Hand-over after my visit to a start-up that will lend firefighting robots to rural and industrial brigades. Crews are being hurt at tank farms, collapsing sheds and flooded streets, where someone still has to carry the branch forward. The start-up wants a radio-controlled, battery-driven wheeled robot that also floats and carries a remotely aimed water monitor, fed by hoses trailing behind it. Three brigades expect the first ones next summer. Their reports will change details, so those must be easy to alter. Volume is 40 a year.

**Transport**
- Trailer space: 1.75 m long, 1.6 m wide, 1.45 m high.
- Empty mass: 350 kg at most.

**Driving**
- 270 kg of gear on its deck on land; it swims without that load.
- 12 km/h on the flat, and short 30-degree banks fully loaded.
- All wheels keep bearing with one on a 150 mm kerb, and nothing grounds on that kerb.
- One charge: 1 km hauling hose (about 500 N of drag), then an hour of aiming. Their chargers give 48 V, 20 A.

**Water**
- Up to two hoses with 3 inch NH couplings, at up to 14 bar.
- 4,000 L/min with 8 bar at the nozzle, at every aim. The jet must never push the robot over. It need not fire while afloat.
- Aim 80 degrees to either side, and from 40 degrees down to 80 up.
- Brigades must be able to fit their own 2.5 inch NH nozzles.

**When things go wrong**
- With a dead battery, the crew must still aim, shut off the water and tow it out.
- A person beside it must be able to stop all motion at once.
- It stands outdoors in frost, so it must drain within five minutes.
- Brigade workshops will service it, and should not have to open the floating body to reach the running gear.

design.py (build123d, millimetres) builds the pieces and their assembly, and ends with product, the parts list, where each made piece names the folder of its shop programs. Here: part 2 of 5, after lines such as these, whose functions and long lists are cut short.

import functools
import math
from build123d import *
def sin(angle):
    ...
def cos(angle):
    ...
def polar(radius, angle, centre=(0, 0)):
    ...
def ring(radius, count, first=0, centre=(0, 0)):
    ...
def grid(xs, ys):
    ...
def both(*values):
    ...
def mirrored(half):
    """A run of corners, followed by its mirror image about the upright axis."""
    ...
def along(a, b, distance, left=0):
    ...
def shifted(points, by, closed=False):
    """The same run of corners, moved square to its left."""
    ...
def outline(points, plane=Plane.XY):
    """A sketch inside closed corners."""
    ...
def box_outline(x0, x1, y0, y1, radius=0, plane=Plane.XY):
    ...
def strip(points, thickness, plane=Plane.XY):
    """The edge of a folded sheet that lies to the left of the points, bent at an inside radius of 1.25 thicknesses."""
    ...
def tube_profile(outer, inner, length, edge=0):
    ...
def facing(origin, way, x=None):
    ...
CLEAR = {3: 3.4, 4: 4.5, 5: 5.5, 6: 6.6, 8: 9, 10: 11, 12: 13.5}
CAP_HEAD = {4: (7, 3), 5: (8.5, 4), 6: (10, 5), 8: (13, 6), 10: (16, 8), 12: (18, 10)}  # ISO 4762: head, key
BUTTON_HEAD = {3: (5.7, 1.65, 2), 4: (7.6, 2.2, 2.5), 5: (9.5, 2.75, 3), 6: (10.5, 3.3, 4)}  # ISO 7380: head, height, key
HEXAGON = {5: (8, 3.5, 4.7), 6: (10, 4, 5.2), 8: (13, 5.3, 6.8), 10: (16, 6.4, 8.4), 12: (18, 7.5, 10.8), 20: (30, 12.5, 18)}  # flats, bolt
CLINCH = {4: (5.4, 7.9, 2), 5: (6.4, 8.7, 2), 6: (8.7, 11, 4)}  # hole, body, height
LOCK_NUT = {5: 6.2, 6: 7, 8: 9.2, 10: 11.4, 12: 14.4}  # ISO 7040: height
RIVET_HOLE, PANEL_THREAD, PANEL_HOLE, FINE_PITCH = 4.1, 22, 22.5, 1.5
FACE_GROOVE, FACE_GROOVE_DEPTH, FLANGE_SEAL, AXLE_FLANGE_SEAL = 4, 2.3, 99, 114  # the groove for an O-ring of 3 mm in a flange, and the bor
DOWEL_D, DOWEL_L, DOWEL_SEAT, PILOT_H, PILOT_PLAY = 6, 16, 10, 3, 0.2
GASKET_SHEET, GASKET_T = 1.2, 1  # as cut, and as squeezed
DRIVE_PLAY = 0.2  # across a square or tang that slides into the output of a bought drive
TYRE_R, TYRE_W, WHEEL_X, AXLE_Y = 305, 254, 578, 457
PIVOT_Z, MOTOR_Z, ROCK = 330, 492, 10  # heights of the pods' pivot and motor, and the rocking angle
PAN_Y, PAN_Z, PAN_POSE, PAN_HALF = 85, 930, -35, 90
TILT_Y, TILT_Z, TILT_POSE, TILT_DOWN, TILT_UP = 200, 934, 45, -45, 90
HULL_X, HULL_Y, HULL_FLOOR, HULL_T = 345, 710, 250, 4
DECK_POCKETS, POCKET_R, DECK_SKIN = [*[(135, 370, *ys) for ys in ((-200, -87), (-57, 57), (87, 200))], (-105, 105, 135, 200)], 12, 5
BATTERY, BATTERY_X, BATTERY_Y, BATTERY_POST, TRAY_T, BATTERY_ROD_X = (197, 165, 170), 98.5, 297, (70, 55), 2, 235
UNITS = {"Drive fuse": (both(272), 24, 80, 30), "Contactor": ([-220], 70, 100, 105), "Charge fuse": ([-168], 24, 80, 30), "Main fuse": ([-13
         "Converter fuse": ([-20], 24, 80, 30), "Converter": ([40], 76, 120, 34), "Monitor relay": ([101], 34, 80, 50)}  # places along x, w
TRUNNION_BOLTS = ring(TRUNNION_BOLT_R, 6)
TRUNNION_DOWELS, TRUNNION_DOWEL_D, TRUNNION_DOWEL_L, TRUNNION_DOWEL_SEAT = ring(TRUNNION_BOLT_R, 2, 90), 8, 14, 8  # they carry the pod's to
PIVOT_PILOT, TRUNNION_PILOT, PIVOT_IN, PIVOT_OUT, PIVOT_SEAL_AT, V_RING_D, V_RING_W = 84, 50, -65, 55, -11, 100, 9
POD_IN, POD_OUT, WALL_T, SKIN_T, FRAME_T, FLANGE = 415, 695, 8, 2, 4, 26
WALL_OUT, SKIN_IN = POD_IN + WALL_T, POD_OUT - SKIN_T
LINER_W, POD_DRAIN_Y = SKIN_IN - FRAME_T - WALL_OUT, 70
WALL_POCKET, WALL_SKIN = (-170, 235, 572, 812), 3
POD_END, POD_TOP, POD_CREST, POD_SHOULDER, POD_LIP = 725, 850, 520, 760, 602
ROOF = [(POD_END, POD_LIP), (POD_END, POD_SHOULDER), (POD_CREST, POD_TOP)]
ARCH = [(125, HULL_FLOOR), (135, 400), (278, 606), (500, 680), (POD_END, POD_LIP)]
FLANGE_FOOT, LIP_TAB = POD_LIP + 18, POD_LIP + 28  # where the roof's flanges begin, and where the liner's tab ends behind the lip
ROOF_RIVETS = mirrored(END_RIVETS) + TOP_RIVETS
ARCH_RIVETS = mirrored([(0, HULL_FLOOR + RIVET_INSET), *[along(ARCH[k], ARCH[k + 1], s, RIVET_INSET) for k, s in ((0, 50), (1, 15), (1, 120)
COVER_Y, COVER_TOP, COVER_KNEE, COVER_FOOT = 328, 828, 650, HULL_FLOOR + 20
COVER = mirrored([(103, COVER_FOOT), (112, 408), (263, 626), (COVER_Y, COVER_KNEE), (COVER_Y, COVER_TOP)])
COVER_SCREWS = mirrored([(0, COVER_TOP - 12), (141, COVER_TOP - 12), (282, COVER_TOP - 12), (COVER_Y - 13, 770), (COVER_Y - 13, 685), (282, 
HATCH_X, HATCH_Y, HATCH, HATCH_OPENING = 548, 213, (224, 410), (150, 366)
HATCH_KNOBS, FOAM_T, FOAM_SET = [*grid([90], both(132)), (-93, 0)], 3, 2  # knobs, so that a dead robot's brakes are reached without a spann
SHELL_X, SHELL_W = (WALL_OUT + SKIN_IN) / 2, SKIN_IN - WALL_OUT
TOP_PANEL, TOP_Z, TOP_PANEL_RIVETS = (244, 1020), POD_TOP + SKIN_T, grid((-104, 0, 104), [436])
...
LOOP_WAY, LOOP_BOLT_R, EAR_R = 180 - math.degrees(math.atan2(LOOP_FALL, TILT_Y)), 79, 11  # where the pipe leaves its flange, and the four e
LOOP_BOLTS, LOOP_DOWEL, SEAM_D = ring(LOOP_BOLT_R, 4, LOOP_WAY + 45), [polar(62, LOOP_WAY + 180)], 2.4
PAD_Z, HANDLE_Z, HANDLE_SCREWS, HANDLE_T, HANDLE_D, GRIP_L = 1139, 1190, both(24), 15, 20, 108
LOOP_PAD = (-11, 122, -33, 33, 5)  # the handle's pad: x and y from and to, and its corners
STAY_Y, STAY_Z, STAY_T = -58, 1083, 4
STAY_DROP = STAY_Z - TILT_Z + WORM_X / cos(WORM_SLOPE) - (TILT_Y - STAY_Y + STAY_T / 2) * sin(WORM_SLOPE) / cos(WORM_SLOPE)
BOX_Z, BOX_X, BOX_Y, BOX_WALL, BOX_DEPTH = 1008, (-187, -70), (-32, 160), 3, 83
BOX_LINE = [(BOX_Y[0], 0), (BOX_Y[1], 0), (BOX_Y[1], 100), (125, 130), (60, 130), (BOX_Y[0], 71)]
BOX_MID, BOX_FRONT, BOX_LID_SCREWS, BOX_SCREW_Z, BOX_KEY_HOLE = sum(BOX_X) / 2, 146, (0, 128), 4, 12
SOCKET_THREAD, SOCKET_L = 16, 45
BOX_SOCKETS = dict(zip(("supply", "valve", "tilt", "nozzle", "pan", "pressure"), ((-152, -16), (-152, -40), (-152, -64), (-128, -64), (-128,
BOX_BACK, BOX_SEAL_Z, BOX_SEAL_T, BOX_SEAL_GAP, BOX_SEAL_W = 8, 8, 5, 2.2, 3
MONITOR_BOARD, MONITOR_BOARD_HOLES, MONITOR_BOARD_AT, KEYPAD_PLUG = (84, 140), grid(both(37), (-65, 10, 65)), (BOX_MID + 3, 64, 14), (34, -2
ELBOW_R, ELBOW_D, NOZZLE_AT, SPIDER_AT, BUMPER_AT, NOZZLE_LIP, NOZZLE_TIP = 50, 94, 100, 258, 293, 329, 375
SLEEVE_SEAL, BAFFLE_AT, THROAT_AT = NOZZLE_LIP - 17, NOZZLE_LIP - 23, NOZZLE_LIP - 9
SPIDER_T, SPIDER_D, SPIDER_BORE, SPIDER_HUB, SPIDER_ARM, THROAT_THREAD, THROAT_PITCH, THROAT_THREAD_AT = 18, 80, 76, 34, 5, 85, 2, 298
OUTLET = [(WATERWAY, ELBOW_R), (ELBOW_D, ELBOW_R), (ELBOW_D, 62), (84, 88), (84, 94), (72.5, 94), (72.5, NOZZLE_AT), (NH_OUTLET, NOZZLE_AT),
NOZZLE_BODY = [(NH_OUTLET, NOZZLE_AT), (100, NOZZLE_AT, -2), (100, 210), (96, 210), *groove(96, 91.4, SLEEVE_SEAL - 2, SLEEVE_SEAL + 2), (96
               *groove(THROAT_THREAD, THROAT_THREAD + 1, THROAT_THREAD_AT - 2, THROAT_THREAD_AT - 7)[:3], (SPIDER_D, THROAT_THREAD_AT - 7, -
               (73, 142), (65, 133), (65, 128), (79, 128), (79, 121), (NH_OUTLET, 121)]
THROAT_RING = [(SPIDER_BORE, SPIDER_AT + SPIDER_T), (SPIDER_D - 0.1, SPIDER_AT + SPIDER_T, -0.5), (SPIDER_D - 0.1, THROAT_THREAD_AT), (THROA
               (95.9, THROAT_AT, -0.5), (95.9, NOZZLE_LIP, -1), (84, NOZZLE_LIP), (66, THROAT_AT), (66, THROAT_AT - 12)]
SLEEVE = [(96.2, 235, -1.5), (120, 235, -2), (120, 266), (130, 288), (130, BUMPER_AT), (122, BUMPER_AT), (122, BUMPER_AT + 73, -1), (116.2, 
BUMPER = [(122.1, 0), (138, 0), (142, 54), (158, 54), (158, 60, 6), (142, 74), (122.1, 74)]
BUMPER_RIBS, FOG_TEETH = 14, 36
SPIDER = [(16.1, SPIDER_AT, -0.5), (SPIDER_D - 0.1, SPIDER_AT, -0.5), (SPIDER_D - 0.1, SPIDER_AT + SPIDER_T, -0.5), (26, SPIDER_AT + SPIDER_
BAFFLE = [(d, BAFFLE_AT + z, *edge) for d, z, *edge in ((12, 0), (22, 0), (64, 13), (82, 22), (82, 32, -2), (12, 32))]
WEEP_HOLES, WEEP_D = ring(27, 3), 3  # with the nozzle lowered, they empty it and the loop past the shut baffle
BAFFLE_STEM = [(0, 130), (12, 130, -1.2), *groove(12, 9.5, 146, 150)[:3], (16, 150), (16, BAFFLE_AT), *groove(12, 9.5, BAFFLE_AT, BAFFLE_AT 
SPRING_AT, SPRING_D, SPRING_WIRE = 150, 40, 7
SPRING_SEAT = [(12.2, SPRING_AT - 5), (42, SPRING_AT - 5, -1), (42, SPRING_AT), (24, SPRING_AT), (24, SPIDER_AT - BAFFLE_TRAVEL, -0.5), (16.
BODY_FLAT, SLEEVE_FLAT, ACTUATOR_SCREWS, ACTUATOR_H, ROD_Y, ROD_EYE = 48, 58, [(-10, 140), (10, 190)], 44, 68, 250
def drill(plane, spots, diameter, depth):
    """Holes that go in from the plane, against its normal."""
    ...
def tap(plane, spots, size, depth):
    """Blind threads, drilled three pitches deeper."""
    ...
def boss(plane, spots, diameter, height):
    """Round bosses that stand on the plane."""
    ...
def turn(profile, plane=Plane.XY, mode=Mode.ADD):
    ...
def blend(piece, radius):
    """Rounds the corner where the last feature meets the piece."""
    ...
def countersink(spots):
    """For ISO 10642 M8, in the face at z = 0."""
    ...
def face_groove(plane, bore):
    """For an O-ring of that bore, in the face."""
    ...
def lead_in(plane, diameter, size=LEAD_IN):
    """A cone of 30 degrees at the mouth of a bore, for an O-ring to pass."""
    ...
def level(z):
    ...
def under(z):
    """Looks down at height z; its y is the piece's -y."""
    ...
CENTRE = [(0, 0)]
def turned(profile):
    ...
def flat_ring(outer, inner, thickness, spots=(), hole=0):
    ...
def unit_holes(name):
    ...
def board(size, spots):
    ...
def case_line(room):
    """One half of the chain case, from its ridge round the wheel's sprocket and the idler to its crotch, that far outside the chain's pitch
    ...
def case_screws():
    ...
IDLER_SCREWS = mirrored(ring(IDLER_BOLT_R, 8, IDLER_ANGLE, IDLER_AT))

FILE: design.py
def wall_blank():
    with BuildPart() as piece:
        extrude(outline(mirrored([(260, HULL_FLOOR - 5), *[(*p, 30) for p in case_line(CASE_ROOM + 24)[4:2:-1]], (590, 330, 60), *ROOF])), WALL_T)
        face = level(WALL_T)
        drill(face, ROOF_RIVETS, RIVET_HOLE, WALL_T)
        drill(face, SHELF_SCREWS + RADIO_SCREWS + mirrored(CLEAT_SCREWS), CLEAR[5], WALL_T)
        drill(face, case_screws(), 5, WALL_T)
        drill(face, mirrored([IDLER_AT]), IDLER_HOLE, WALL_T)
        drill(face, IDLER_SCREWS, 6, WALL_T)
        drill(face, OIL_PORTS, OIL_PLUG, WALL_T)
        for centre, bore, bolts in (((-AXLE_Y, TYRE_R), AXLE_PILOT, AXLE_BOLTS), ((AXLE_Y, TYRE_R), AXLE_PILOT, AXLE_BOLTS), ((0, PIVOT_Z), TRUNNION_PILOT, TRUNNION_BOLTS), ((0, MOTOR_Z), 80.3, GEARBOX_BOLTS)):
            drill(Plane((*centre, WALL_T)), CENTRE, bore, WALL_T)
            drill(Plane((*centre, WALL_T)), bolts, CLEAR[8], WALL_T)
        drill(Plane((0, PIVOT_Z, WALL_T)), TRUNNION_DOWELS, TRUNNION_DOWEL_D + 0.1, WALL_T)
        countersink([(x, MOTOR_Z + y) for x, y in GEARBOX_BOLTS])  # the chains pass over these
    return piece.part


def make_inner_wall():
    with BuildPart() as piece:
        add(wall_blank())
        extrude(box_outline(*WALL_POCKET, POCKET_R, level(WALL_T)), WALL_SKIN - WALL_T, mode=Mode.SUBTRACT)
    return piece.part


def make_arch_liner():
    width, heel = LINER_W, along(ARCH[4], ARCH[3], SKIN_T * math.dist(ARCH[3], ARCH[4]) / (POD_END - ARCH[3][0]))
    with BuildPart() as piece:
        extrude(strip([(0, HULL_FLOOR), *ARCH[:4], heel, (heel[0], LIP_TAB)], SKIN_T), width)
        drill(Plane.XZ.offset(-HULL_FLOOR), [(POD_DRAIN_Y, width / 2)], PANEL_HOLE, SKIN_T)
        for x in LIP_BOLTS:  # slots, so that one liner serves either end
            slot = Plane((heel[0], LIP_BOLT_Z, width / 2 + x), (0, 0, 1), (1, 0, 0))
            extrude(box_outline(*both((CLEAR[5] + FRAME_T) / 2), *both(CLEAR[5] / 2), CLEAR[5] / 2, slot), -SKIN_T, mode=Mode.SUBTRACT)
    return piece.part


def make_arch_frame():
    lower = [(-y, z) for y, z in ARCH[::-1]] + ARCH
    with BuildPart() as piece:
        extrude(outline(lower + shifted(lower, 24)[::-1]), FRAME_T)
        for end in (-1, 1):  # each tip runs on under the roof's flange, up to the end cap
            corners = [(POD_END - SKIN_T, POD_LIP - 5), (POD_END + 20, POD_LIP - 5), (POD_END + 20, POD_SHOULDER), (POD_END - FLANGE - 0.5, POD_SHOULDER), (POD_END - FLANGE - 0.5, FLANGE_FOOT - 0.5), (POD_END - SKIN_T, FLANGE_FOOT - 0.5)]
            extrude(outline([(end * y, z) for y, z in corners]), FRAME_T, mode=Mode.SUBTRACT)
        drill(level(FRAME_T), ARCH_RIVETS, RIVET_HOLE, FRAME_T)
    return piece.part


def make_liner_cleat():
    top = [along(ARCH[2], ARCH[3], s) for s in (175, 228)]
    with BuildPart() as piece:
        extrude(outline([(top[0][0], 643, 4), (top[1][0] + 7, 643, 4), (top[1][0] + 7, 672), top[1], top[0]]), WALL_T)
        drill(level(WALL_T), CLEAT_SCREWS, 5, WALL_T)
    return piece.part


def top_panel(spots):
    face = level(SKIN_T)
    with BuildPart() as piece:
        extrude(box_outline(*both(TOP_PANEL[0] / 2), *both(TOP_PANEL[1] / 2), 6), SKIN_T)
        for end in (-1, 1):
            hatch = Plane((HATCH_X - SHELL_X, end * HATCH_Y, SKIN_T))
            extrude(box_outline(*both(HATCH_OPENING[0] / 2), *both(HATCH_OPENING[1] / 2), 12, hatch), -SKIN_T, mode=Mode.SUBTRACT)
            drill(hatch, HATCH_KNOBS, CLINCH[6][0], SKIN_T)
            drill(face, [(x, end * y) for x, y in TOP_PANEL_RIVETS], RIVET_HOLE, SKIN_T)
        drill(face, [(x - SHELL_X, y) for x, y in spots], PANEL_HOLE, SKIN_T)
    return piece.part


def make_left_top_panel():
    return top_panel([STOP_BUTTON])


def make_right_top_panel():
    return top_panel([STOP_BUTTON, ANTENNA])


def slope_plane(distance):
    """On the end cap's slope, that far up from the shoulder."""
    (y0, z0), (y1, z1) = ROOF[1:]
    return facing((0, *along(ROOF[1], ROOF[2], distance)), (0, z1 - z0, y0 - y1), (-1, 0, 0))


def make_end_cap():
    """Half of a pod's roof, from the lip to the middle."""
    with BuildPart() as piece:
        extrude(strip([*ROOF, (0, POD_TOP)], SKIN_T, Plane.YZ), SHELL_W / 2, both=True)
        extrude([box_outline(*window, 8, level(POD_TOP)) for window in ROOF_WINDOWS], -SKIN_T, mode=Mode.SUBTRACT)
        drill(level(POD_TOP), TOP_PANEL_RIVETS, RIVET_HOLE, SKIN_T)
        drill(facing((0, POD_END, LIP_BOLT_Z), (0, 1, 0), (-1, 0, 0)), grid(LIP_BOLTS, [0]), CLEAR[5], SKIN_T)
        drill(slope_plane(PANEL_AT), PANEL_SCREWS, CLINCH[4][0], SKIN_T)
        extrude(box_outline(*PANEL_OPENING, slope_plane(PANEL_AT)), -SKIN_T, mode=Mode.SUBTRACT)
    return piece.part


def make_roof_flange():
    top, foot = (shifted(mirrored(ROOF), depth) for depth in (SKIN_T, FLANGE))
    behind_tab = POD_END - 2 * SKIN_T - 0.3
    edge = [(foot[0][0], FLANGE_FOOT), (behind_tab, FLANGE_FOOT), (behind_tab, LIP_TAB + 0.5), (top[0][0], LIP_TAB + 0.5), *[(*p, 1.25 * SKIN_T) for p in top[1:3]]]
    with BuildPart() as piece:
        extrude(outline(mirrored(edge) + foot[4:0:-1]), SKIN_T)
        drill(level(SKIN_T), ROOF_RIVETS, RIVET_HOLE, SKIN_T)
    return piece.part


def make_slope_panel():
    with BuildPart() as piece:
        extrude(box_outline(*both(PANEL[0] / 2), *both(PANEL[1] / 2), 4), SKIN_T)
        drill(level(SKIN_T), PANEL_SCREWS, CLEAR[4], SKIN_T)
    return piece.part


def make_panel_gasket():
    with BuildPart() as piece:
        extrude(box_outline(*both(PANEL[0] / 2), *both(PANEL[1] / 2), 4), GASKET_SHEET)
        extrude(box_outline(*PANEL_OPENING), GASKET_SHEET, mode=Mode.SUBTRACT)
        drill(level(GASKET_SHEET), PANEL_SCREWS, CLEAR[4], GASKET_SHEET)
    return piece.part


def cover_opening():
    """It reaches low enough for a straight key to turn the trunnion's screws."""
    return outline([(y, COVER_FOOT + 18 if z < PIVOT_Z else z, 8) for y, z in shifted(COVER, 26, closed=True)])


def side_skin(spots):
    with BuildPart() as piece:
        extrude(outline(mirrored(ARCH + ROOF[1:])), SKIN_T)
        extrude(cover_opening(), SKIN_T, mode=Mode.SUBTRACT)
        drill(level(SKIN_T), ROOF_RIVETS + ARCH_RIVETS, RIVET_HOLE, SKIN_T)
        drill(level(SKIN_T), COVER_SCREWS, CLINCH[5][0], SKIN_T)
        if spots:
            drill(level(SKIN_T), spots, PANEL_HOLE, SKIN_T)
    return piece.part


def make_left_side_skin():
    return side_skin([CHARGE_PORT])


def make_right_side_skin():
    return side_skin([])


def make_side_cover():
    with BuildPart() as piece:
        extrude(outline([(*p, 6) for p in COVER]), SKIN_T)
        drill(level(SKIN_T), COVER_SCREWS, CLEAR[5], SKIN_T)
    return piece.part


def make_cover_gasket():  # closed-cell foam, which follows the thin cover between its screws
    with BuildPart() as piece:
        extrude(outline([(*p, 6) for p in COVER]), FOAM_T)
        extrude(cover_opening(), FOAM_T, mode=Mode.SUBTRACT)
        drill(level(FOAM_T), COVER_SCREWS, CLEAR[5], FOAM_T)
    return piece.part


def make_hatch():
    with BuildPart() as piece:
        extrude(box_outline(*both(HATCH[0] / 2), *both(HATCH[1] / 2), 8), SKIN_T)
        drill(level(SKIN_T), HATCH_KNOBS, CLEAR[6], SKIN_T)
    return piece.part


def make_hatch_gasket():
    with BuildPart() as piece:
        extrude(box_outline(*both(HATCH[0] / 2 - 2), *both(HATCH[1] / 2 - 2), 6), FOAM_T)
        extrude(box_outline(*both(HATCH_OPENING[0] / 2), *both(HATCH_OPENING[1] / 2), 12), FOAM_T, mode=Mode.SUBTRACT)
        drill(level(FOAM_T), HATCH_KNOBS, CLEAR[6], FOAM_T)
    return piece.part


def make_controller_shelf():
    x, y, z = CONTROLLER_AT
    with BuildPart() as piece:
        extrude(strip([(WALL_OUT - x, 34), (WALL_OUT - x, -3), (80, -3)], 3, Plane.XZ), 108, both=True)
        drill(Plane.YZ.offset(WALL_OUT + 3 - x), [(u - y, v - z) for u, v in SHELF_SCREWS], CLEAR[5], 3)
        drill(Plane.XY, CONTROLLER_HOLES, CLEAR[6], 3)
    return piece.part


# ---------------------------------------------------------------- chain cases, axles and sprockets


def case_outline(room):
    return outline([(*p, 6) for p in mirrored(case_line(room))])


def make_case_plate():
    with BuildPart() as piece:
        extrude(case_outline(CASE_ROOM), CASE_T)
    return piece.part


def case_band(points):
    with BuildPart() as piece:
        extrude(strip(points, CASE_T), CASE_FACE - CASE_X - CASE_T)
    return piece.part


def case_seam():
    line = case_line(CASE_ROOM)
    return along(line[2], line[3], math.dist(line[2], line[3]) / 2)


def make_upper_case_band():
    return case_band(mirrored([case_seam(), *case_line(CASE_ROOM)[2::-1]]))


def make_lower_case_band():
    return case_band(mirrored([case_seam(), *case_line(CASE_ROOM)[3:]])[::-1])


def case_ring(thickness):
    with BuildPart() as piece:
        extrude(case_outline(CASE_ROOM + 19), thickness)
        extrude(case_outline(CASE_ROOM - CASE_T), thickness, mode=Mode.SUBTRACT)
        drill(level(thickness), case_screws(), CLEAR[5], thickness)
    return piece.part


def make_case_flange():
    return case_ring(CASE_FLANGE_T)


def make_case_gasket():
    return case_ring(GASKET_SHEET)


def make_axle_housing():
    with BuildPart() as piece:
        turn(AXLE_HOUSING)
        drill(level(14), AXLE_BOLTS, 8, 14)
        face_groove(under(0), AXLE_FLANGE_SEAL)
    return piece.part


def keyseat(plane, length, width, depth):
    """A seat for a DIN 6885 key, which runs along the plane's x."""
    extrude(box_outline(*both(length / 2), *both(width / 2), width / 2, plane), -depth, mode=Mode.SUBTRACT)


def make_axle():
    with BuildPart() as piece:
        turn(AXLE)
        tap(under(AXLE[0][1]), CENTRE, 10, 23)
        with BuildSketch():  # the hexagon that the sprocket drives
            Circle(AXLE_D)
            RegularPolygon((AXLE_HEX - 0.1) / 2, 6, major_radius=False, mode=Mode.SUBTRACT)
        extrude(amount=SPROCKET_L + 2, mode=Mode.SUBTRACT)
    return piece.part


def make_hub():
    with BuildPart() as piece:
        extrude(outline([(*p, HUB_EDGE) for p in shifted(WHEEL_STUDS, -HUB_EDGE, closed=True)]), HUB_T)
        drill(level(HUB_T), CENTRE, 40.3, HUB_T)
        drill(level(HUB_T), WHEEL_STUDS, 13, HUB_T)
    return piece.part


def make_long_spacer():
    return turned(LONG_SPACER)


def make_short_spacer():
    return turned(SHORT_SPACER)


def make_end_washer():
    return flat_ring(44, CLEAR[10], 4)


def tooth_gap(pitch_radius):
    """The corners of one gap between teeth, on +x: a seat for the roller between flanks of 30 degrees."""
    seat, reach = ROLLER_D / 2 + 0.08, 16
    root = pitch_radius - seat / sin(30)
    return [(root, 0, seat), (root + reach, -reach * sin(30) / cos(30)), (root + reach, reach * sin(30) / cos(30))]


def sprocket(profile, pitch_radius, teeth, broached):
    with BuildPart() as piece:
        turn(profile)
        gaps = [outline(tooth_gap(pitch_radius), level(-SPROCKET_L / 2).rotated((0, 0, 360 * k / teeth))) for k in range(teeth)]
        extrude(gaps, SPROCKET_L, mode=Mode.SUBTRACT)
        extrude(broached, SPROCKET_L, both=True, mode=Mode.SUBTRACT)
    return piece.part


def make_wheel_sprocket():
    return sprocket(WHEEL_SPROCKET, WHEEL_R, WHEEL_TEETH, outline(ring(AXLE_HEX / 2 / cos(30), 6)))


def make_drive_sprocket():
    return sprocket(DRIVE_SPROCKET, DRIVE_R, DRIVE_TEETH, box_outline(0, GEARBOX_SHAFT / 2 + 3.3, -5, 5))


def make_idler_cover():
    with BuildPart() as piece:
        boss(Plane.XY, CENTRE, IDLER_COVER, IDLER_T)
        drill(level(IDLER_T), [(IDLER_THROW, 0)], 30.3, IDLER_T)
        drill(level(IDLER_T), ring(IDLER_BOLT_R, 8), CLEAR[6], IDLER_T)
    return piece.part


def make_idler_gasket():
    return flat_ring(IDLER_COVER, IDLER_HOLE, GASKET_SHEET, ring(IDLER_BOLT_R, 8), CLEAR[6])


def idler_post(profile):
    with BuildPart() as piece:
        turn(profile)
        tap(under(profile[0][1]), CENTRE, 6, 16)
    return piece.part


def make_idler_post():
    return idler_post(IDLER_POSTS[1])


def make_long_idler_post():
    return idler_post(IDLER_POSTS[-1])

# ---------------------------------------------------------------- manifold: about the pan axis, at its true heights


def inlet_plane(side):
    return facing((side * INLET_AT[0], INLET_AT[1], INLET_Z), (side * sin(INLET_SPLAY), -cos(INLET_SPLAY), 0), (cos(INLET_SPLAY), side * sin(INLET_SPLAY), 0))


def cap_plane(side):
    inlet = inlet_plane(side)
    way = inlet.y_dir * cos(CAP_LEAN) + inlet.x_dir * (side * sin(CAP_LEAN))
    return facing(inlet.origin - inlet.z_dir * CAP_AT + way * CAP_RISE, way, inlet.z_dir)


def port_plane(side):
    return facing((side * SIDE_PORT[0], SIDE_PORT[1], INLET_Z), (side, 0, 0), (0, side, 0))


def lock_plane(side):
    """Level with the tops of an inlet's two pins."""
    inlet = inlet_plane(side)
    return facing(inlet.from_local_coords((0, LOCK_L / 2, -LOCK_AT)), inlet.y_dir, inlet.x_dir)


LOCK_PINS = grid(both(LOCK_X), [0])


VALVE_PAD = facing((VALVE_X, 0, VALVE_Z), (-1, 0, 0), (0, -1, 0))
POT_DRAIN = facing((*polar(POT_DRAIN_R, POT_DRAIN_ANGLE), POT_DRAIN_Z), polar(1, POT_DRAIN_ANGLE), (0, 0, 1))


def barrel(diameter, nose):
    return [(0, -BARREL_L - diameter / 2), (diameter, -BARREL_L - diameter / 2, diameter / 2 - 0.5), *nose, (0, nose[-1][1])]


def branch(side, diameter, mode):
    """The passage from an inlet's barrel down into the pot."""
    start, end = inlet_plane(side).offset(-BARREL_L).origin, Vector(0, 0, 738)
    turn([(0, 0), (diameter, 0), (diameter, (end - start).length - 14), (0, (end - start).length - 14)], facing(start, end - start), mode)


def cast_manifold(stock):
    """The manifold as poured, with that much stock on the faces and bores that are machined."""
    with BuildPart() as piece:
        turn([(0, POT_Z - stock), (170, POT_Z - stock), (170, POT_Z + 14, 3), (126, POT_Z + 14, 5), (126, 786, 8), (160, 798, 4), (160, NECK_Z + stock), (0, NECK_Z + stock)])
        boss(POT_DRAIN.offset(-30), CENTRE, POT_DRAIN_BOSS, 30 + stock)
        blend(piece, 3)
        for pad in (box_outline(-55, 55, -9, 9, 9, VALVE_PAD.offset(stock)), box_outline(-36, 36, -19, 15, 10, VALVE_PAD.offset(stock))):
            extrude(pad, -40)
        for side in (-1, 1):
            turn(barrel(BARREL_D, [(BARREL_D, -42, 20), (108, -24, 10), (108, stock)]), inlet_plane(side))
            boss(cap_plane(side).offset(-50), CENTRE, 72, 50 + stock)
            blend(piece, 6)
            boss(port_plane(side).offset(-45), CENTRE, 84, 45 + stock)
            blend(piece, 5)
        for side in (-1, 1):
            branch(side, 102, Mode.ADD)
        turn([(0, POT_Z + 10), (110, POT_Z + 10, 10), (110, 774, 8), (WATERWAY, 789), *[(WATERWAY - 2 * stock, 791)] * bool(stock), (WATERWAY - 2 * stock, NECK_Z + 9), (0, NECK_Z + 9)], mode=Mode.SUBTRACT)
        for side in (-1, 1):
            turn(barrel(BARREL_D - 16, [(BARREL_D - 16, -66, 10), (78, -50), (78, 9)]), inlet_plane(side), Mode.SUBTRACT)
            branch(side, 84, Mode.SUBTRACT)
            drill(cap_plane(side).offset(9), CENTRE, PORT_BORE - 2 * stock, 64)
            drill(port_plane(side).offset(9), CENTRE, PORT_BORE - 2 * stock, 55)
    return piece.part


def make_manifold():
    with BuildPart() as piece:
        add(cast_manifold(0))
        for side in (-1, 1):
            drill(inlet_plane(side), CENTRE, INLET_BORE, INLET_SEAT)
            drill(inlet_plane(side), CENTRE, INLET_MOUTH, INLET_MOUTH_L)
            lead_in(inlet_plane(side), INLET_MOUTH)
            lead_in(inlet_plane(side).offset(-INLET_MOUTH_L), INLET_BORE)
            drill(lock_plane(side).offset(15), LOCK_PINS, LOCK_D + 2, 15)  # spot faces
            drill(lock_plane(side), LOCK_PINS, LOCK_D, LOCK_L + 15)
            for port in (cap_plane(side), port_plane(side)):
                lead_in(port, PORT_BORE)
                tap(port, PORT_BOLTS, 5, 11)
        drill(level(NECK_Z), CENTRE, VALVE_SEAT_D, VALVE_SEAT_L)
        lead_in(level(NECK_Z), VALVE_SEAT_D, 0.5)
        face_groove(level(NECK_Z), FLANGE_SEAL)
        tap(level(NECK_Z), RISER_BOLTS, 8, 17)
        drill(level(NECK_Z), RISER_DOWEL, DOWEL_D, DOWEL_SEAT)
        drill(level(POT_Z + 14), POT_BOLTS, 10, 14)
        drill(POT_DRAIN, CENTRE, OIL_PLUG, POT_DRAIN_THREAD)
        drill(POT_DRAIN, CENTRE, OIL_PLUG - OIL_PITCH, POT_DRAIN_L)
        extrude(box_outline(-56, 56, -10, 10, 10, VALVE_PAD), 6, mode=Mode.SUBTRACT)
        drill(VALVE_PAD, CENTRE, VALVE_STEM, -VALVE_X)
        drill(VALVE_PAD, CENTRE, VALVE_TAIL, 145)
        lead_in(VALVE_PAD, VALVE_STEM)
        tap(VALVE_PAD, grid(VALVE_EARS, [0]), 6, 14)
    return piece.part


def make_manifold_foot():
    with BuildPart() as piece:
        turn(FOOT)
        drill(level(FOOT_H), POT_BOLTS, CLEAR[10], FOOT_H)
        drill(under(0), POT_BOLTS, 18, 13)
        tap(under(0), [(x, -y) for x, y in FOOT_BOLTS], 8, 22)
    return piece.part


def make_inlet_coupling():
    with BuildPart() as piece:
        turn(INLET_COUPLING)
        for angle in (45, 135, 225, 315):  # for a pin spanner
            drill(facing((*polar(52, angle), 17), polar(1, angle)), CENTRE, 7, 6)
    return piece.part


CAP_FLUTES = ring(46, 8, 22.5)


def make_inlet_cap():
    with BuildPart() as piece:
        turn(INLET_CAP)
        drill(level(26), CAP_FLUTES, 16, 26)
        drill(level(26), PORT_BOLTS, CLEAR[5], 26)
    return piece.part


def make_port_cover():
    with BuildPart() as piece:
        turn(SIDE_COVER)
        drill(level(11), PORT_BOLTS, CLEAR[5], 11)
        drill(level(11), CENTRE, 10, 23)  # drain plug
    return piece.part


def disc_profile():
    """A slice of a ball, whose rim presses into the rubber seat all round when it is shut."""
    half, radius = VALVE_DISC_T / 2, VALVE_DISC_D / 2
    rim = math.sqrt(radius**2 - half**2)
    corner = radius * half / (radius + rim)
    return [(0, -half), (2 * rim, -half), (VALVE_DISC_D, -corner, radius), (VALVE_DISC_D, corner, radius), (2 * rim, half), (0, half)]


def make_valve_disc():
    with BuildPart() as piece:
        turn(disc_profile())
        drill(Plane.YZ.offset(VALVE_HEX_AT), CENTRE, VALVE_STEM, VALVE_DISC_D)
        extrude(outline(ring(VALVE_HEX / 2 / cos(30), 6), Plane.YZ.offset(VALVE_HEX_AT)), VALVE_DISC_D / 2, mode=Mode.SUBTRACT)
    return piece.part


def make_valve_shaft():  # it slides into the disc and draws out again, and the actuator keeps it in
    hexagon_at, square = VALVE_HEX_AT - 1, both((VALVE_SQUARE - DRIVE_PLAY) / 2)
    with BuildPart() as piece:
        turn(VALVE_SHAFT)
        for start, length, section in ((hexagon_at, VALVE_HEX_END - hexagon_at, outline(ring((VALVE_HEX - 0.06) / 2 / cos(30), 6))), (VALVE_SHAFT[0][1], VALVE_SQUARE_L, box_outline(*square, *square))):
            with BuildSketch(level(start)):
                Circle(VALVE_STEM)
                add(section, mode=Mode.SUBTRACT)
            extrude(amount=length, mode=Mode.SUBTRACT)
    return piece.part


# ---------------------------------------------------------------- swivels

GEAR_KEY = facing((GEAR_SEAT / 2, 0, WORM_Z), (1, 0, 0), (0, 0, 1))


def radial(radius, angle, z):
    return facing((*polar(radius, angle), z), polar(1, angle), (0, 0, 1))


def make_riser():
    with BuildPart() as piece:
        turn(RISER)
        drill(level(RISER_FOOT + 20), RISER_BOLTS, CLEAR[8], 20)
        drill(level(RISER_FOOT + 20), RISER_DOWEL, DOWEL_D + 0.1, 20)
        for angle in PAN_STOP_ANGLES:
            drill(radial(PAN_PIN_R, angle, PAN_STOP_Z), CENTRE, PAN_PIN_D, PAN_PIN_L)
        keyseat(GEAR_KEY.offset(1), 14, 6, 4.5)
    return piece.part


def worm_plane(end):
    """The face at the worm's motor end (1) or knob end (-1)."""
    return facing((WORM_X, end * WORM_BOSS, WORM_Z), (0, end, 0), (1, 0, 0))


def plug_plane(angle):
    return radial(PLUG_R, angle, 0)


def eared_flange(plane):
    """The outline of the flange between loop and tilt housing."""
    with BuildSketch(plane) as flange:
        Circle(TILT_SHELL[-1][0] / 2)
        with PolarLocations(LOOP_BOLT_R - 10, 4, LOOP_WAY + 45):
            SlotCenterToCenter(20, 2 * EAR_R)
        fillet(flange.vertices().filter_by(lambda corner: math.hypot(corner.X, corner.Y) < LOOP_BOLT_R - 5), 6)
    return flange.sketch


BOX_FACE = facing((BOX_PAD, 0, WORM_Z), (-1, 0, 0), (0, 1, 0))
SENSOR_FACE, DOG_FACE, TILT_FLANGE = radial(SENSOR_R, 90, SENSOR_Z), radial(DOG_R + DOG_SCREW_L, 90, PAN_STOP_Z), level(TILT_END).rotated((0, 0, 90 + WORM_SLOPE))


def cast_housing(shell, plugs, stock):
    """A swivel's housing as poured, with that much stock on its ends."""
    (d0, z0), (d1, z1) = shell[0], shell[-1]
    with BuildPart() as piece:
        turn([(0, z0 - stock), (d0, z0 - stock), *shell[not stock : len(shell) - (not stock)], (d1, z1 + stock), (0, z1 + stock)])
        boss(worm_plane(1).offset(-2 * WORM_BOSS - stock), CENTRE, 54, 2 * (WORM_BOSS + stock))
        blend(piece, 2)
        for angle in plugs:
            turn([(0, -16), (27, -16), (24, 0, 2), (0, 0)], plug_plane(angle))
            blend(piece, 3)
        if shell is PAN_SHELL:
            extrude(box_outline(-36, 36, -16, 16, 6, BOX_FACE), -24)
            blend(piece, 3)
            extrude(outline([(-60, 14), (-77.5, 14), (-79.5, 60, 10), (-53, 95), (-45, 95)], Plane.YZ), 4, both=True)  # a rib down the back
            turn([(0, -26), (25, -26), (23, 0, 1), (0, 0)], SENSOR_FACE)
        else:
            extrude(eared_flange(TILT_FLANGE.offset(-EAR_T)), EAR_T + PILOT_H + stock)
            boss(level(z0 - stock), TILT_STOP, 24, 27 + stock)
    return piece.part


def housing_bore(shell):
    return [(0, shell[-1][1]), (WATERWAY, shell[-1][1]), *SOCKET, (SWIVEL_BORE, shell[0][1] + 1.5), (SWIVEL_BORE + 3, shell[0][1]), (0, shell[0][1])]


def housing(shell, plugs):
    with BuildPart() as piece:
        add(cast_housing(shell, plugs, 0))
        turn(housing_bore(shell), mode=Mode.SUBTRACT)
        drill(worm_plane(1), CENTRE, WORM_BORE, 2 * WORM_BOSS)
        for end in (-1, 1):
            tap(worm_plane(end), WORM_SCREWS, 4, 8)
        for angle in plugs:  # the balls are fed in here; a second port takes grease
            drill(plug_plane(angle), CENTRE, 12, PLUG_R - RACE_D / 2 + 2)
    return piece.part


def make_pan_housing():
    with BuildPart() as piece:
        add(housing(PAN_SHELL, PLUG_ANGLES))
        tap(BOX_FACE, grid(BOX_SCREWS, [0]), 6, 9)
        drill(SENSOR_FACE, CENTRE, SENSOR_THREAD, SENSOR_R - WATERWAY / 2 + 2)
        drill(DOG_FACE, CENTRE, 12, DOG_SCREW_L)
    return piece.part


EARS_D = 2 * (LOOP_BOLT_R + EAR_R + 1)
TILT_FACING = [(EARS_D, TILT_END), (TILT_PILOT - PILOT_PLAY, TILT_END), (TILT_PILOT - PILOT_PLAY, TILT_END + PILOT_H - 0.5), (TILT_PILOT - PILOT_PLAY - 1, TILT_END + PILOT_H), (EARS_D, TILT_END + PILOT_H)]  # it leaves the pilot standing


def make_tilt_housing():
    with BuildPart() as piece:
        add(housing(TILT_SHELL, [0]))
        turn(TILT_FACING, mode=Mode.SUBTRACT)
        drill(TILT_FLANGE, LOOP_BOLTS, 8, EAR_T)
        drill(TILT_FLANGE, LOOP_DOWEL, DOWEL_D, DOWEL_SEAT)
        tap(under(TILT_MOUTH), [(x, -y) for x, y in TILT_STOP], 10, 19)
    return piece.part


def make_swivel_bush():
    return turned(SWIVEL_BUSH)


def hob_reach(z, addendum=0):
    """How near the wheel's axis the hob comes, that far outside its pitch cylinder, at z from the wheel's middle."""
    return -WORM_X + (HOB_PITCH_D - WORM_PITCH_D) / 2 - math.sqrt((HOB_PITCH_D / 2 + addendum) ** 2 - z**2)


def gap_flank(z, side, radius):
    """The angle of a gap's flank at z from the wheel's middle: the involute that rolls on the worm's section there."""
    pitch, wrap = GEAR_PITCH_D / 2, math.asin(2 * z / WORM_PITCH_D)
    slope = sin(20) / cos(20) * math.cos(wrap) + side * sin(HELIX) / cos(HELIX) * math.sin(wrap)
    width = WORM_LEAD / 4 + BACKLASH / 2 - slope * (hob_reach(z) - pitch)
    roll = math.acos(pitch * math.cos(math.atan(slope)) / radius)
    return math.degrees((wrap * WORM_LEAD / math.tau + side * width) / pitch + side * (math.tan(roll) - roll - slope + math.atan(slope)))


def gap_section(z):
    """The gap that follows the tooth on +x, from its root out past the rim."""
    radii = [hob_reach(z, 1.25 * MODULE) + 2.5 * MODULE * k / 4 for k in range(5)]
    left, right = ([(*polar(r, 180 / GEAR_TEETH + gap_flank(z, side, r)), GEAR_W / 2 + z) for r in radii] for side in (1, -1))
    flanks = [Edge.make_spline([Vector(p) for p in points], parameters=list(range(5))) for points in (right, left[::-1])]
    return Face(Wire([flanks[0], Edge.make_line(right[-1], left[-1]), flanks[1], Edge.make_line(left[0], right[0])]))


def make_worm_wheel():  # throated: rim and teeth wrap round the worm, and bear on it along lines
    gap = Solid.make_loft([gap_section((GEAR_RIM_W + 1) * k / 8).outer_wire() for k in range(-4, 5)])
    with BuildPart() as piece:
        turn(WORM_WHEEL)
        with Locations(level(GEAR_W / 2)):
            Torus(GEAR_THROAT_D / 2 + GEAR_THROAT_R, GEAR_THROAT_R, mode=Mode.SUBTRACT)
        with PolarLocations(0, GEAR_TEETH):
            add(gap, mode=Mode.SUBTRACT)
        extrude(box_outline(0, GEAR_SEAT / 2 + 2.8, -3, 3), GEAR_W, mode=Mode.SUBTRACT)
    return piece.part


WORM_ROOT = WORM_PITCH_D / 2 - 1.25 * MODULE
WORM_GROOVE = WORM_LEAD / 2 + BACKLASH - 2.5 * MODULE * sin(20) / cos(20)
WORM_FLAT, WORM_TANG = (-92, -76, 5), (59, 67, (MOTOR_SLOT - DRIVE_PLAY) / 2)  # from, to, distance from the axis


def make_worm():
    wide = WORM_GROOVE / 2 + 5 * sin(20) / cos(20)
    gap = outline([(WORM_ROOT, -WORM_GROOVE / 2), (WORM_ROOT + 5, -wide), (WORM_ROOT + 5, wide), (WORM_ROOT, WORM_GROOVE / 2)], Plane.XZ)
    one_turn = Solid.sweep(gap, Wire([Edge.make_helix(WORM_LEAD, WORM_LEAD, WORM_PITCH_D / 2)]), is_frenet=True)
    with BuildPart() as piece:
        turn(WORM)
        for k in range(-4, 4):
            add(one_turn.moved(Pos(0, 0, k * WORM_LEAD)), mode=Mode.SUBTRACT)
        for (z0, z1, flat), side in ((WORM_FLAT, 1), (WORM_TANG, 1), (WORM_TANG, -1)):
            extrude(box_outline(side * flat, side * 7, -7, 7, 0, level(z0)), z1 - z0, mode=Mode.SUBTRACT)
    return piece.part


def make_worm_cap():
    with BuildPart() as piece:
        turn(WORM_CAP)
        drill(level(6), WORM_SCREWS, CLEAR[4], 6)
    return piece.part


def make_knob():
    with BuildPart() as piece:
        turn(KNOB)
        drill(facing((36, 0, 12), (1, 0, 0)), CENTRE, 6, 36)
    return piece.part


def make_knob_cap():
    with BuildPart() as piece:
        boss(Plane.XY, CENTRE, 62, 2)
    return piece.part


def make_knob_extension():
    with BuildPart() as piece:
        turn(EXTENSION)
        drill(facing((11, 0, 12), (1, 0, 0)), CENTRE, 5, 11)
        extrude(box_outline(5, 7, -7, 7, 0, level(EXTENSION_L + 4)), KNOB_SOCKET - 4, mode=Mode.SUBTRACT)
    return piece.part


def make_shaft_stay():
    with BuildPart() as piece:
        extrude(box_outline(-15, 15, -STAY_DROP - 15, 16, 10), STAY_T)
        drill(level(STAY_T), CENTRE, CLEAR[6], STAY_T)
        drill(level(STAY_T), [(0, -STAY_DROP)], 19.2, STAY_T)
    return piece.part


# ---------------------------------------------------------------- loop, handle and keypad box

LOOP_END = Plane((LOOP_FACE, TILT_Y, TILT_Z - LOOP_Z), (0, 1, 0), (1, 0, 0))
LOOP_JOINT = facing(LOOP_END.origin, (-1, 0, 0), (0, TILT_Y, -LOOP_FALL))
STAY_FACE = Plane((TILT_X + WORM_Z, STAY_Y, STAY_Z - LOOP_Z), (1, 0, 0), (0, -1, 0))


def loop_path(beyond):
    """The waterway's middle: up, over to the right, forward and down, and back to the left."""
    down, top = Vector(0, TILT_Y, -LOOP_FALL), Vector(LOOP_REACH, 0, LOOP_RISE)
    way, across = down.normalized(), Vector(1, 0, 0)
    points = [Vector(0, 0, -beyond), Vector(0, 0, LOOP_RISE - TIGHT_BEND), Vector(TIGHT_BEND, 0, LOOP_RISE), top - across * WIDE_BEND,
              top + way * WIDE_BEND, top + down - way * TIGHT_BEND, top + down - across * TIGHT_BEND, LOOP_END.origin - across * beyond]
    return Wire([Edge.make_tangent_arc(a, (a - points[k - 1]).normalized(), b) if k % 2 else Edge.make_line(a, b) for k, (a, b) in enumerate(zip(points, points[1:]))])


def loop_seam():
    """The casting's parting line, round the outside of the two last bends."""
    down, top, half = Vector(0, TILT_Y, -LOOP_FALL), Vector(LOOP_REACH, 0, LOOP_RISE), PIPE_D / 2
    way, across = down.normalized(), Vector(1, 0, 0)
    points = [top - across * WIDE_BEND - way * half, top + way * WIDE_BEND + across * half, top + down - way * TIGHT_BEND + across * half, top + down - across * TIGHT_BEND + way * half]
    return Wire([Edge.make_tangent_arc(points[0], across, points[1]), Edge.make_line(*points[1:3]), Edge.make_tangent_arc(points[2], way, points[3])])


def cast_loop(stock):
    """The loop as poured, with that much stock on both ends and on the pad."""
    with BuildPart() as piece:
        sweep(Face(Wire.make_circle(PIPE_D / 2, level(-stock))), loop_path(stock))
        extrude(eared_flange(LOOP_END.offset(-stock)), LOOP_FLANGE_T + stock)
        extrude(box_outline(*LOOP_PAD, level(PAD_Z - LOOP_Z + stock)), -46 - stock)
        blend(piece, 4)
        extrude(box_outline(-14, 14, -13, 17, 4, STAY_FACE), -16)
        blend(piece, 3)
        sweep(Face(Wire.make_circle(SEAM_D / 2, facing(loop_seam() @ 0, (1, 0, 0), (0, 1, 0)))), loop_seam())
        sweep(Face(Wire.make_circle(WATERWAY / 2, level(-stock - 1))), loop_path(stock + 1), mode=Mode.SUBTRACT)
    return piece.part


def make_loop():
    with BuildPart() as piece:
        add(cast_loop(0))
        drill(LOOP_END.offset(LOOP_FLANGE_T), LOOP_BOLTS, CLEAR[8], LOOP_FLANGE_T)
        drill(LOOP_END.offset(LOOP_FLANGE_T), LOOP_DOWEL, DOWEL_D + 0.1, LOOP_FLANGE_T)
        drill(LOOP_JOINT, CENTRE, TILT_PILOT, PILOT_H + 0.3)
        lead_in(LOOP_JOINT, TILT_PILOT, 0.5)
        face_groove(LOOP_JOINT, FLANGE_SEAL)
        tap(level(PAD_Z - LOOP_Z), grid([0], HANDLE_SCREWS), 6, 13)
        tap(STAY_FACE, CENTRE, 6, 10)
    return piece.part


def make_handle_stem():
    rise = HANDLE_Z - PAD_Z
    with BuildPart() as piece:
        extrude(outline(mirrored([(32, 0), (32, 9, 2), (16.5, 9, 2), (16.5, rise + 17, 16)])), HANDLE_T)
        drill(level(HANDLE_T), [(0, rise)], HANDLE_D, HANDLE_T)
        drill(facing((0, 9, HANDLE_T / 2), (0, 1, 0), (1, 0, 0)), grid(HANDLE_SCREWS, [0]), CLEAR[6], 9)
    return piece.part


HANDLE_BAR = [(0, -GRIP_L - 4), (HANDLE_D - 0.3, -GRIP_L - 4, -1), (HANDLE_D - 0.3, -9), (HANDLE_D - 0.05, -8), (HANDLE_D - 0.05, 8), (HANDLE_D - 0.3, 9), (HANDLE_D - 0.3, GRIP_L + 4, -1), (0, GRIP_L + 4)]


def make_handle_bar():
    return turned(HANDLE_BAR)


def box_inset(by):
    return box_outline(BOX_X[0] + by, BOX_X[1] - by, BOX_Y[0] + by, BOX_Y[1] - by)


def make_box_seal():
    with BuildPart() as piece:
        extrude(box_inset(BOX_WALL + BOX_SEAL_GAP - BOX_SEAL_W), BOX_SEAL_T)
        extrude(box_inset(BOX_WALL + BOX_SEAL_GAP), BOX_SEAL_T, mode=Mode.SUBTRACT)
    return piece.part


SOCKET_FACE = facing((0, BOX_FRONT, 0), (0, 1, 0), (-1, 0, 0))
SOCKET_SPOTS = [(-x, z) for x, z in BOX_SOCKETS.values()]
KEY_FACE = facing((BOX_X[0] + 6, 0, PAN_Z + WORM_Z - BOX_Z), (-1, 0, 0), (0, 1, 0))


def make_box_base():
    (x0, x1), (y0, y1), w = BOX_X, BOX_Y, BOX_WALL
    with BuildPart() as piece:
        loft([box_outline(x0 + 18, BOX_PAD, y0 + 8, BOX_FRONT, 9, level(-BOX_DEPTH)), box_outline(x0 + 8, BOX_PAD, y0 + 4, BOX_FRONT, 9, level(-55)), box_outline(x0 + 4, BOX_PAD, y0 + 3, BOX_FRONT, 9, level(-4))], ruled=True)
        boss(KEY_FACE.offset(-7), grid(BOX_SCREWS, [0]), 19, 7)
        extrude(box_outline(x0 - 1, x1, y0 - 1, y1 + 1, 7), -4)
        extrude(box_outline(x0 + w + 0.3, x1 - w - 0.3, y0 + w + 0.3, y1 - w - 0.3, 3), BOX_SEAL_Z)
        extrude(box_inset(w + BOX_SEAL_GAP), BOX_SEAL_Z + BOX_SEAL_T)
        extrude(box_outline(x0 + 12, x1 - 8, y0 + 8.5, y1 - 8.5, 3), BOX_SEAL_Z + BOX_SEAL_T, mode=Mode.SUBTRACT)
        loft([box_outline(x0 + 21, BOX_PAD - BOX_BACK, y0 + 11, BOX_FRONT - w, 5, level(w - BOX_DEPTH)), box_outline(x0 + 11, BOX_PAD - BOX_BACK, y0 + 8, BOX_FRONT - w, 5, level(-55)), box_outline(x0 + 11, BOX_PAD - BOX_BACK, y0 + 8, BOX_FRONT - w, 5)], ruled=True, mode=Mode.SUBTRACT)
        x, y, z = MONITOR_BOARD_AT
        for dy in {spot[1] for spot in MONITOR_BOARD_HOLES}:  # three bridges carry the board
            extrude(box_outline(x0 + 8, x1 - 5, y + dy - 5, y + dy + 5, 0, level(-4)), 8)
        boss(Plane((x, y, 0)), MONITOR_BOARD_HOLES, 8, z)
        drill(Plane((x, y, z)), MONITOR_BOARD_HOLES, 2.3, 11)
        drill(facing((x0 + w, 0, BOX_SCREW_Z), (-1, 0, 0), (0, 1, 0)), grid(BOX_LID_SCREWS, [0]), 2.3, 7)
        drill(facing((BOX_PAD, 0, PAN_Z + WORM_Z - BOX_Z), (1, 0, 0), (0, 1, 0)), [(y, 0) for y in BOX_SCREWS], CLEAR[6], BOX_BACK)
        drill(KEY_FACE, grid(BOX_SCREWS, [0]), BOX_KEY_HOLE, 12)  # these two screws and their key go in here
        drill(SOCKET_FACE, SOCKET_SPOTS, SOCKET_THREAD + 0.4, w)
    return piece.part


KEYPAD_FACE = facing((BOX_MID, *along(BOX_LINE[5], BOX_LINE[4], 55)), (0, BOX_LINE[5][1] - BOX_LINE[4][1], BOX_LINE[4][0] - BOX_LINE[5][0]), (1, 0, 0))


def make_box_cover():
    (x0, x1), w = BOX_X, BOX_WALL
    with BuildPart() as piece:
        extrude(outline(BOX_LINE, Plane.YZ.offset(x0)), x1 - x0)
        fillet(piece.edges().filter_by(lambda edge: edge.center().Z > 0.1), 5)
        room = shifted(BOX_LINE, w, closed=True)
        extrude(outline([(y, 0) for y, _ in room[:2]] + room[2:], Plane.YZ.offset(x0 + w)), x1 - x0 - 2 * w, mode=Mode.SUBTRACT)
        extrude(box_outline(-12, 12, 30, 34, 1, KEYPAD_FACE), -w, mode=Mode.SUBTRACT)  # the keypad's tail goes in here
        drill(facing((x0, 0, BOX_SCREW_Z), (-1, 0, 0), (0, 1, 0)), grid(BOX_LID_SCREWS, [0]), CLEAR[3], w)
    return piece.part


def make_monitor_board():
    return board(MONITOR_BOARD, MONITOR_BOARD_HOLES)


# ---------------------------------------------------------------- outlet and nozzle: z along the jet, x along the tilt axis

TILT_RACE = Plane.YZ.offset(TILT_X)
TILT_SPIGOT = [(WATERWAY, TILT_MOUTH), (SPIGOT_D, TILT_MOUTH), *SPIGOT]


def elbow(spigot, outlet):
    bend, head = Axis((ELBOW_R, 0, ELBOW_R), (0, 1, 0)), CAP_HEAD[10][0] / 2 + 0.05
    with BuildPart() as piece:
        revolve(Face(Wire.make_circle(ELBOW_D / 2, Plane.YZ.offset(ELBOW_R))), bend, 90)
        for limit, side in ((TILT_UP, -1), (TILT_DOWN, 1)):  # the lugs that end the tilt
            toward_stop = facing((TILT_LUG_X, 0, 0), (1, 0, 0), (0, *polar(1, 90 + TILT_STOP_ANGLE - limit)))
            extrude(outline([(20, side * head), (TILT_STOP_R + 8, side * head, 2), (TILT_STOP_R + 8, side * (head + 11), 4), (20, side * (head + 29))], toward_stop), TILT_LUG_T)
        revolve(Face(Wire.make_circle(WATERWAY / 2, Plane.YZ.offset(ELBOW_R))), bend, 90, mode=Mode.SUBTRACT)
        turn(spigot, TILT_RACE)
        turn(outlet)
    return piece.part


def make_outlet_elbow():
    with BuildPart() as piece:
        add(elbow(TILT_SPIGOT, OUTLET))
        keyseat(facing((TILT_X + WORM_Z, GEAR_SEAT / 2 + 1, 0), (0, 1, 0), (1, 0, 0)), 14, 6, 4.5)
    return piece.part


def underside(y):
    """A flat on the nozzle's underside; its y runs along the jet."""
    return facing((0, y, 0), (0, 1, 0), (-1, 0, 0))


def make_nozzle_body():  # its thread is started so that the flat ends underneath when the gasket is tight, and is locked there
    with BuildPart() as piece:
        turn(NOZZLE_BODY)
        extrude(box_outline(-25, 25, NOZZLE_AT, 210, 0, underside(BODY_FLAT)), 5, mode=Mode.SUBTRACT)
        tap(underside(BODY_FLAT), ACTUATOR_SCREWS, 5, 7)
    return piece.part


THROAT_HOLES = [radial(48, angle, THROAT_AT + 4) for angle in range(0, 360, 90)]

def make_throat_ring():  # the baffle's seat; it screws in from the front and clamps the spider
    with BuildPart() as piece:
        turn(THROAT_RING)
        for spanner in THROAT_HOLES:
            drill(spanner, CENTRE, 4, 5)
    return piece.part


def make_nozzle_gasket():
    return flat_ring(77, 65, 3)


def make_pattern_sleeve():
    with BuildPart() as piece:
        turn(SLEEVE)
        extrude(box_outline(-25, 25, 230, 264, 0, underside(SLEEVE_FLAT)), 5, mode=Mode.SUBTRACT)
        tap(underside(SLEEVE_FLAT), [(0, ROD_EYE)], 4, 6.2)
    return piece.part


def make_bumper():
    with BuildPart() as piece:
        turn(BUMPER)
        for k in range(BUMPER_RIBS):
            rib = Plane.XZ.rotated((0, 0, 360 * k / BUMPER_RIBS))
            extrude(outline([(66, 0), (75, 0, 3), (78, 55), (66, 55)], rib), 10, both=True)
        teeth = [outline([(62, -3.4), (70.5, -3.4), (70.5, 3.4), (62, 3.4)], level(74).rotated((0, 0, 360 * k / FOG_TEETH))) for k in range(FOG_TEETH)]
        extrude(teeth, NOZZLE_TIP - BUMPER_AT - 74, taper=12)
    return piece.part


def spider_window():
    """One of the three ways between the spider's arms, on +x."""
    with BuildSketch() as ways:
        Circle(SPIDER_BORE / 2)
        Circle(SPIDER_HUB / 2, mode=Mode.SUBTRACT)
        with PolarLocations(SPIDER_BORE / 4, 3, 60):
            Rectangle(SPIDER_BORE / 2 + 2, SPIDER_ARM, mode=Mode.SUBTRACT)
        fillet(ways.vertices().filter_by(lambda corner: abs(corner.Y) > 1), 3.5)
    return ways.faces().sort_by(Axis.X)[-1]


def make_spider():
    window = spider_window()
    with BuildPart() as piece:
        turn(SPIDER)
        extrude([level(SPIDER_AT).rotated((0, 0, angle)) * window for angle in (0, 120, 240)], SPIDER_T, mode=Mode.SUBTRACT)
    return piece.part


def make_baffle():
    with BuildPart() as piece:
        turn(BAFFLE)
        drill(level(BAFFLE[-1][1]), WEEP_HOLES, WEEP_D, BAFFLE[-1][1] - BAFFLE_AT)
    return piece.part


def make_baffle_stem():
    return turned(BAFFLE_STEM)


def make_spring_seat():
    return turned(SPRING_SEAT)


def make_baffle_spring():
    return turned(tube_profile(SPRING_D, SPRING_D - 2 * SPRING_WIRE, SPIDER_AT - SPRING_AT))


# ---------------------------------------------------------------- standard parts


def hexagon(flats, z0, z1, mode=Mode.ADD):
    extrude(outline(ring(flats / 2 / cos(30), 6), level(z0)), z1 - z0, mode=mode)


def shank(size, length):
    return [(0, -length), (size, -length, -0.5), (size, 0)]


def socket_screw(profile, key, depth):
    with BuildPart() as piece:
        turn(profile)
        hexagon(key, profile[-1][1] - depth, profile[-1][1], Mode.SUBTRACT)
    return piece.part


def make_cap_screw(size, length):
    head, key = CAP_HEAD[size]
    return socket_screw([*shank(size, length), (head, 0), (head, size, -0.1 * size), (0, size)], key, 0.55 * size)


def make_button_screw(size, length):
    head, height, key = BUTTON_HEAD[size]
    return socket_screw([*shank(size, length), (head, 0), (head, 0.15 * height), (0.8 * head, height, 0.7 * height), (0, height)], key, 0.7 * height)


def make_countersunk_screw(length):
    return socket_screw([*shank(8, length)[:2], (8, -4.96), (17.9, 0), (0, 0)], 5, 3.5)


def make_set_screw(size, length):
    return socket_screw([*shank(size, length), (0, 0)], size / 2, 3)


def make_dog_screw():
    return socket_screw([(0, -DOG_SCREW_L), (DOG_D, -DOG_SCREW_L, -0.5), (DOG_D, DOG_L - DOG_SCREW_L), (12, DOG_L - DOG_SCREW_L, -1), (12, 0), (0, 0)], 6, 5)


def make_oil_plug():
    return socket_screw([*shank(OIL_PLUG, WALL_T), (14, 0), (14, 3), (0, 3)], 5, 5)


def make_tapping_screw():
    return socket_screw([(0, -9.5), (2.9, -7.2), (2.9, 0), (5.5, 0), (5.5, 2.4, 1), (0, 2.4)], 2, 1.5)


def make_hex_bolt(size, length):
    with BuildPart() as piece:
        turn([*shank(size, length), (0, 0)])
        hexagon(HEXAGON[size][0], 0, HEXAGON[size][1])
    return piece.part


def nut(flats, size, height):
    with BuildPart() as piece:
        hexagon(flats, 0, height)
        drill(level(height), CENTRE, size, height)
    return piece.part


def make_nut(size):
    return nut(HEXAGON[size][0], size, HEXAGON[size][2])


def make_lock_nut(size):
    flats, _, height = HEXAGON[size]
    with BuildPart() as piece:
        add(make_nut(size))
        turn([(size, height), (0.94 * flats, height), (0.94 * flats, LOCK_NUT[size], 0.1 * size), (size, LOCK_NUT[size])])
    return piece.part


def make_clinch_nut(size):
    hole, body, height = CLINCH[size]
    return turned([(size, -0.9), (hole, -0.9), (hole, 0), (body, 0), (body, height), (size, height)])


def make_rivet(grip):
    return turned([(0, -grip - 2.4), (5.6, -grip - 2.4, 2), (7, -grip), (4, -grip), (4, 0), (7, 0), (5.6, 2.4, 2), (0, 2.4)])


def make_rod(size, length):
    return turned([*shank(size, length), (0, 0)])


def make_pin(diameter, length):
    return turned([(0, 0), (diameter, 0, -0.4), (diameter, length, -0.4), (0, length)])


def make_o_ring(bore, cord):
    with BuildPart() as piece:
        Torus((bore + cord) / 2, cord / 2)
    return piece.part


def make_ball():
    with BuildPart() as piece:
        Sphere(BALL_D / 2)
    return piece.part


def make_key(width, height, length):
    with BuildPart() as piece:
        extrude(box_outline(*both(length / 2 - 0.05), *both(width / 2 - 0.01), width / 2 - 0.01), height)
    return piece.part


def make_v_ring():
    return turned([(V_RING_D - 2.2, 0), (V_RING_D + 10, 0), (V_RING_D + 12, 5.5), (V_RING_D + 4, 5.5), (V_RING_D + 12, V_RING_W - 1), (V_RING_D + 12, V_RING_W + 0.3), (V_RING_D + 9, V_RING_W + 0.3), (V_RING_D, 6), (V_RING_D - 2.2, 5.5)])


def make_ring(outer, inner, width):
    return turned(tube_profile(outer, inner, width, 0.4))


# ---------------------------------------------------------------- bought units


def panel_part(head, length=14):
    """A fitting with an M22 x 1.5 neck that goes through a wall."""
    return turned([(0, -length), (PANEL_THREAD, -length), (PANEL_THREAD, 0), *head])


def make_isolator():
    with BuildPart() as piece:
        add(panel_part([(42, 0), (42, 10, 3), (0, 10)], 46))
        extrude(box_outline(-5, 5, -19, 19, 4, level(10)), 16)
    return piece.part


def make_hull_vent():
    return panel_part([(38, 0), (38, 22, 5), (0, 22)])


def make_drain_plug():
    return panel_part([(34, 0), (34, 5, -2), (0, 5)])


def make_deck_socket():
    return panel_part([(32, 0), (32, 6), (26, 6), (26, 58, 4), (0, 58)])


def make_box_socket():
    return turned([(0, -10), (SOCKET_THREAD, -10), (SOCKET_THREAD, 0), (21, 0), (21, 3), (18.5, 3), (18.5, SOCKET_L, 3), (0, SOCKET_L)])


def make_blanking_plug():
    return turned([(0, -5), (BOX_KEY_HOLE + 0.3, -5, -1), (BOX_KEY_HOLE + 0.3, 0), (17, 0), (17, 1.5, 1), (0, 1.5)])


def make_pressure_sensor():
    with BuildPart() as piece:
        turn([*shank(SENSOR_THREAD, 12), (21, 0), (21, 38), (15, 38), (15, 55, 2), (0, 55)])
        hexagon(22, 0, 8)
        boss(facing((0, 0, 47), (0, -1, 0)), CENTRE, 13, 18)  # its angled plug
    return piece.part


def make_charge_socket():
    return panel_part([(46, 0), (46, 4, 2), (30, 4), (30, 7, 1.5), (0, 7)], 30)


def make_stop_switch():
    return panel_part([(27, 0), (27, 16, 1), (0, 16)], 46)


def make_stop_button():
    return turned([(0, 16), (24, 16), (26, 25), (37, 28), (37, 35, 4), (0, 35)])


def make_antenna():
    with BuildPart() as piece:
        extrude(box_outline(-54, 54, -24, 24, 6), 25)
        fillet(piece.edges().group_by(Axis.Z)[-1], 3)
        boss(under(0), CENTRE, PANEL_THREAD, 14)
    return piece.part


def make_hatch_knob():
    with BuildPart() as piece:
        turn([*shank(6, 12), (20, 0), (22, 14, 2), (0, 14)])
        drill(level(14), ring(12.3, 8), 4.5, 10)
    return piece.part


def make_battery():
    with BuildPart() as piece:
        extrude(box_outline(*both(BATTERY[0] / 2), *both(BATTERY[1] / 2), 6), BATTERY[2])
        boss(level(BATTERY[2]), grid(both(BATTERY_POST[0]), [BATTERY_POST[1]]), 18, 16)
    return piece.part


def make_unit(name):
    """A boxed part on a foot with two holes, and two terminal studs on top."""
    _, width, length, height = UNITS[name]
    with BuildPart() as piece:
        extrude(box_outline(*both(width / 2), *both(length / 2 + 16), 5), 4)
        extrude(box_outline(*both(width / 2), *both(length / 2), 5), height)
        boss(level(height), grid([0], both(length / 2 - 18)), 16, 10)
        drill(level(4), unit_holes(name), CLEAR[5], 4)
    return piece.part
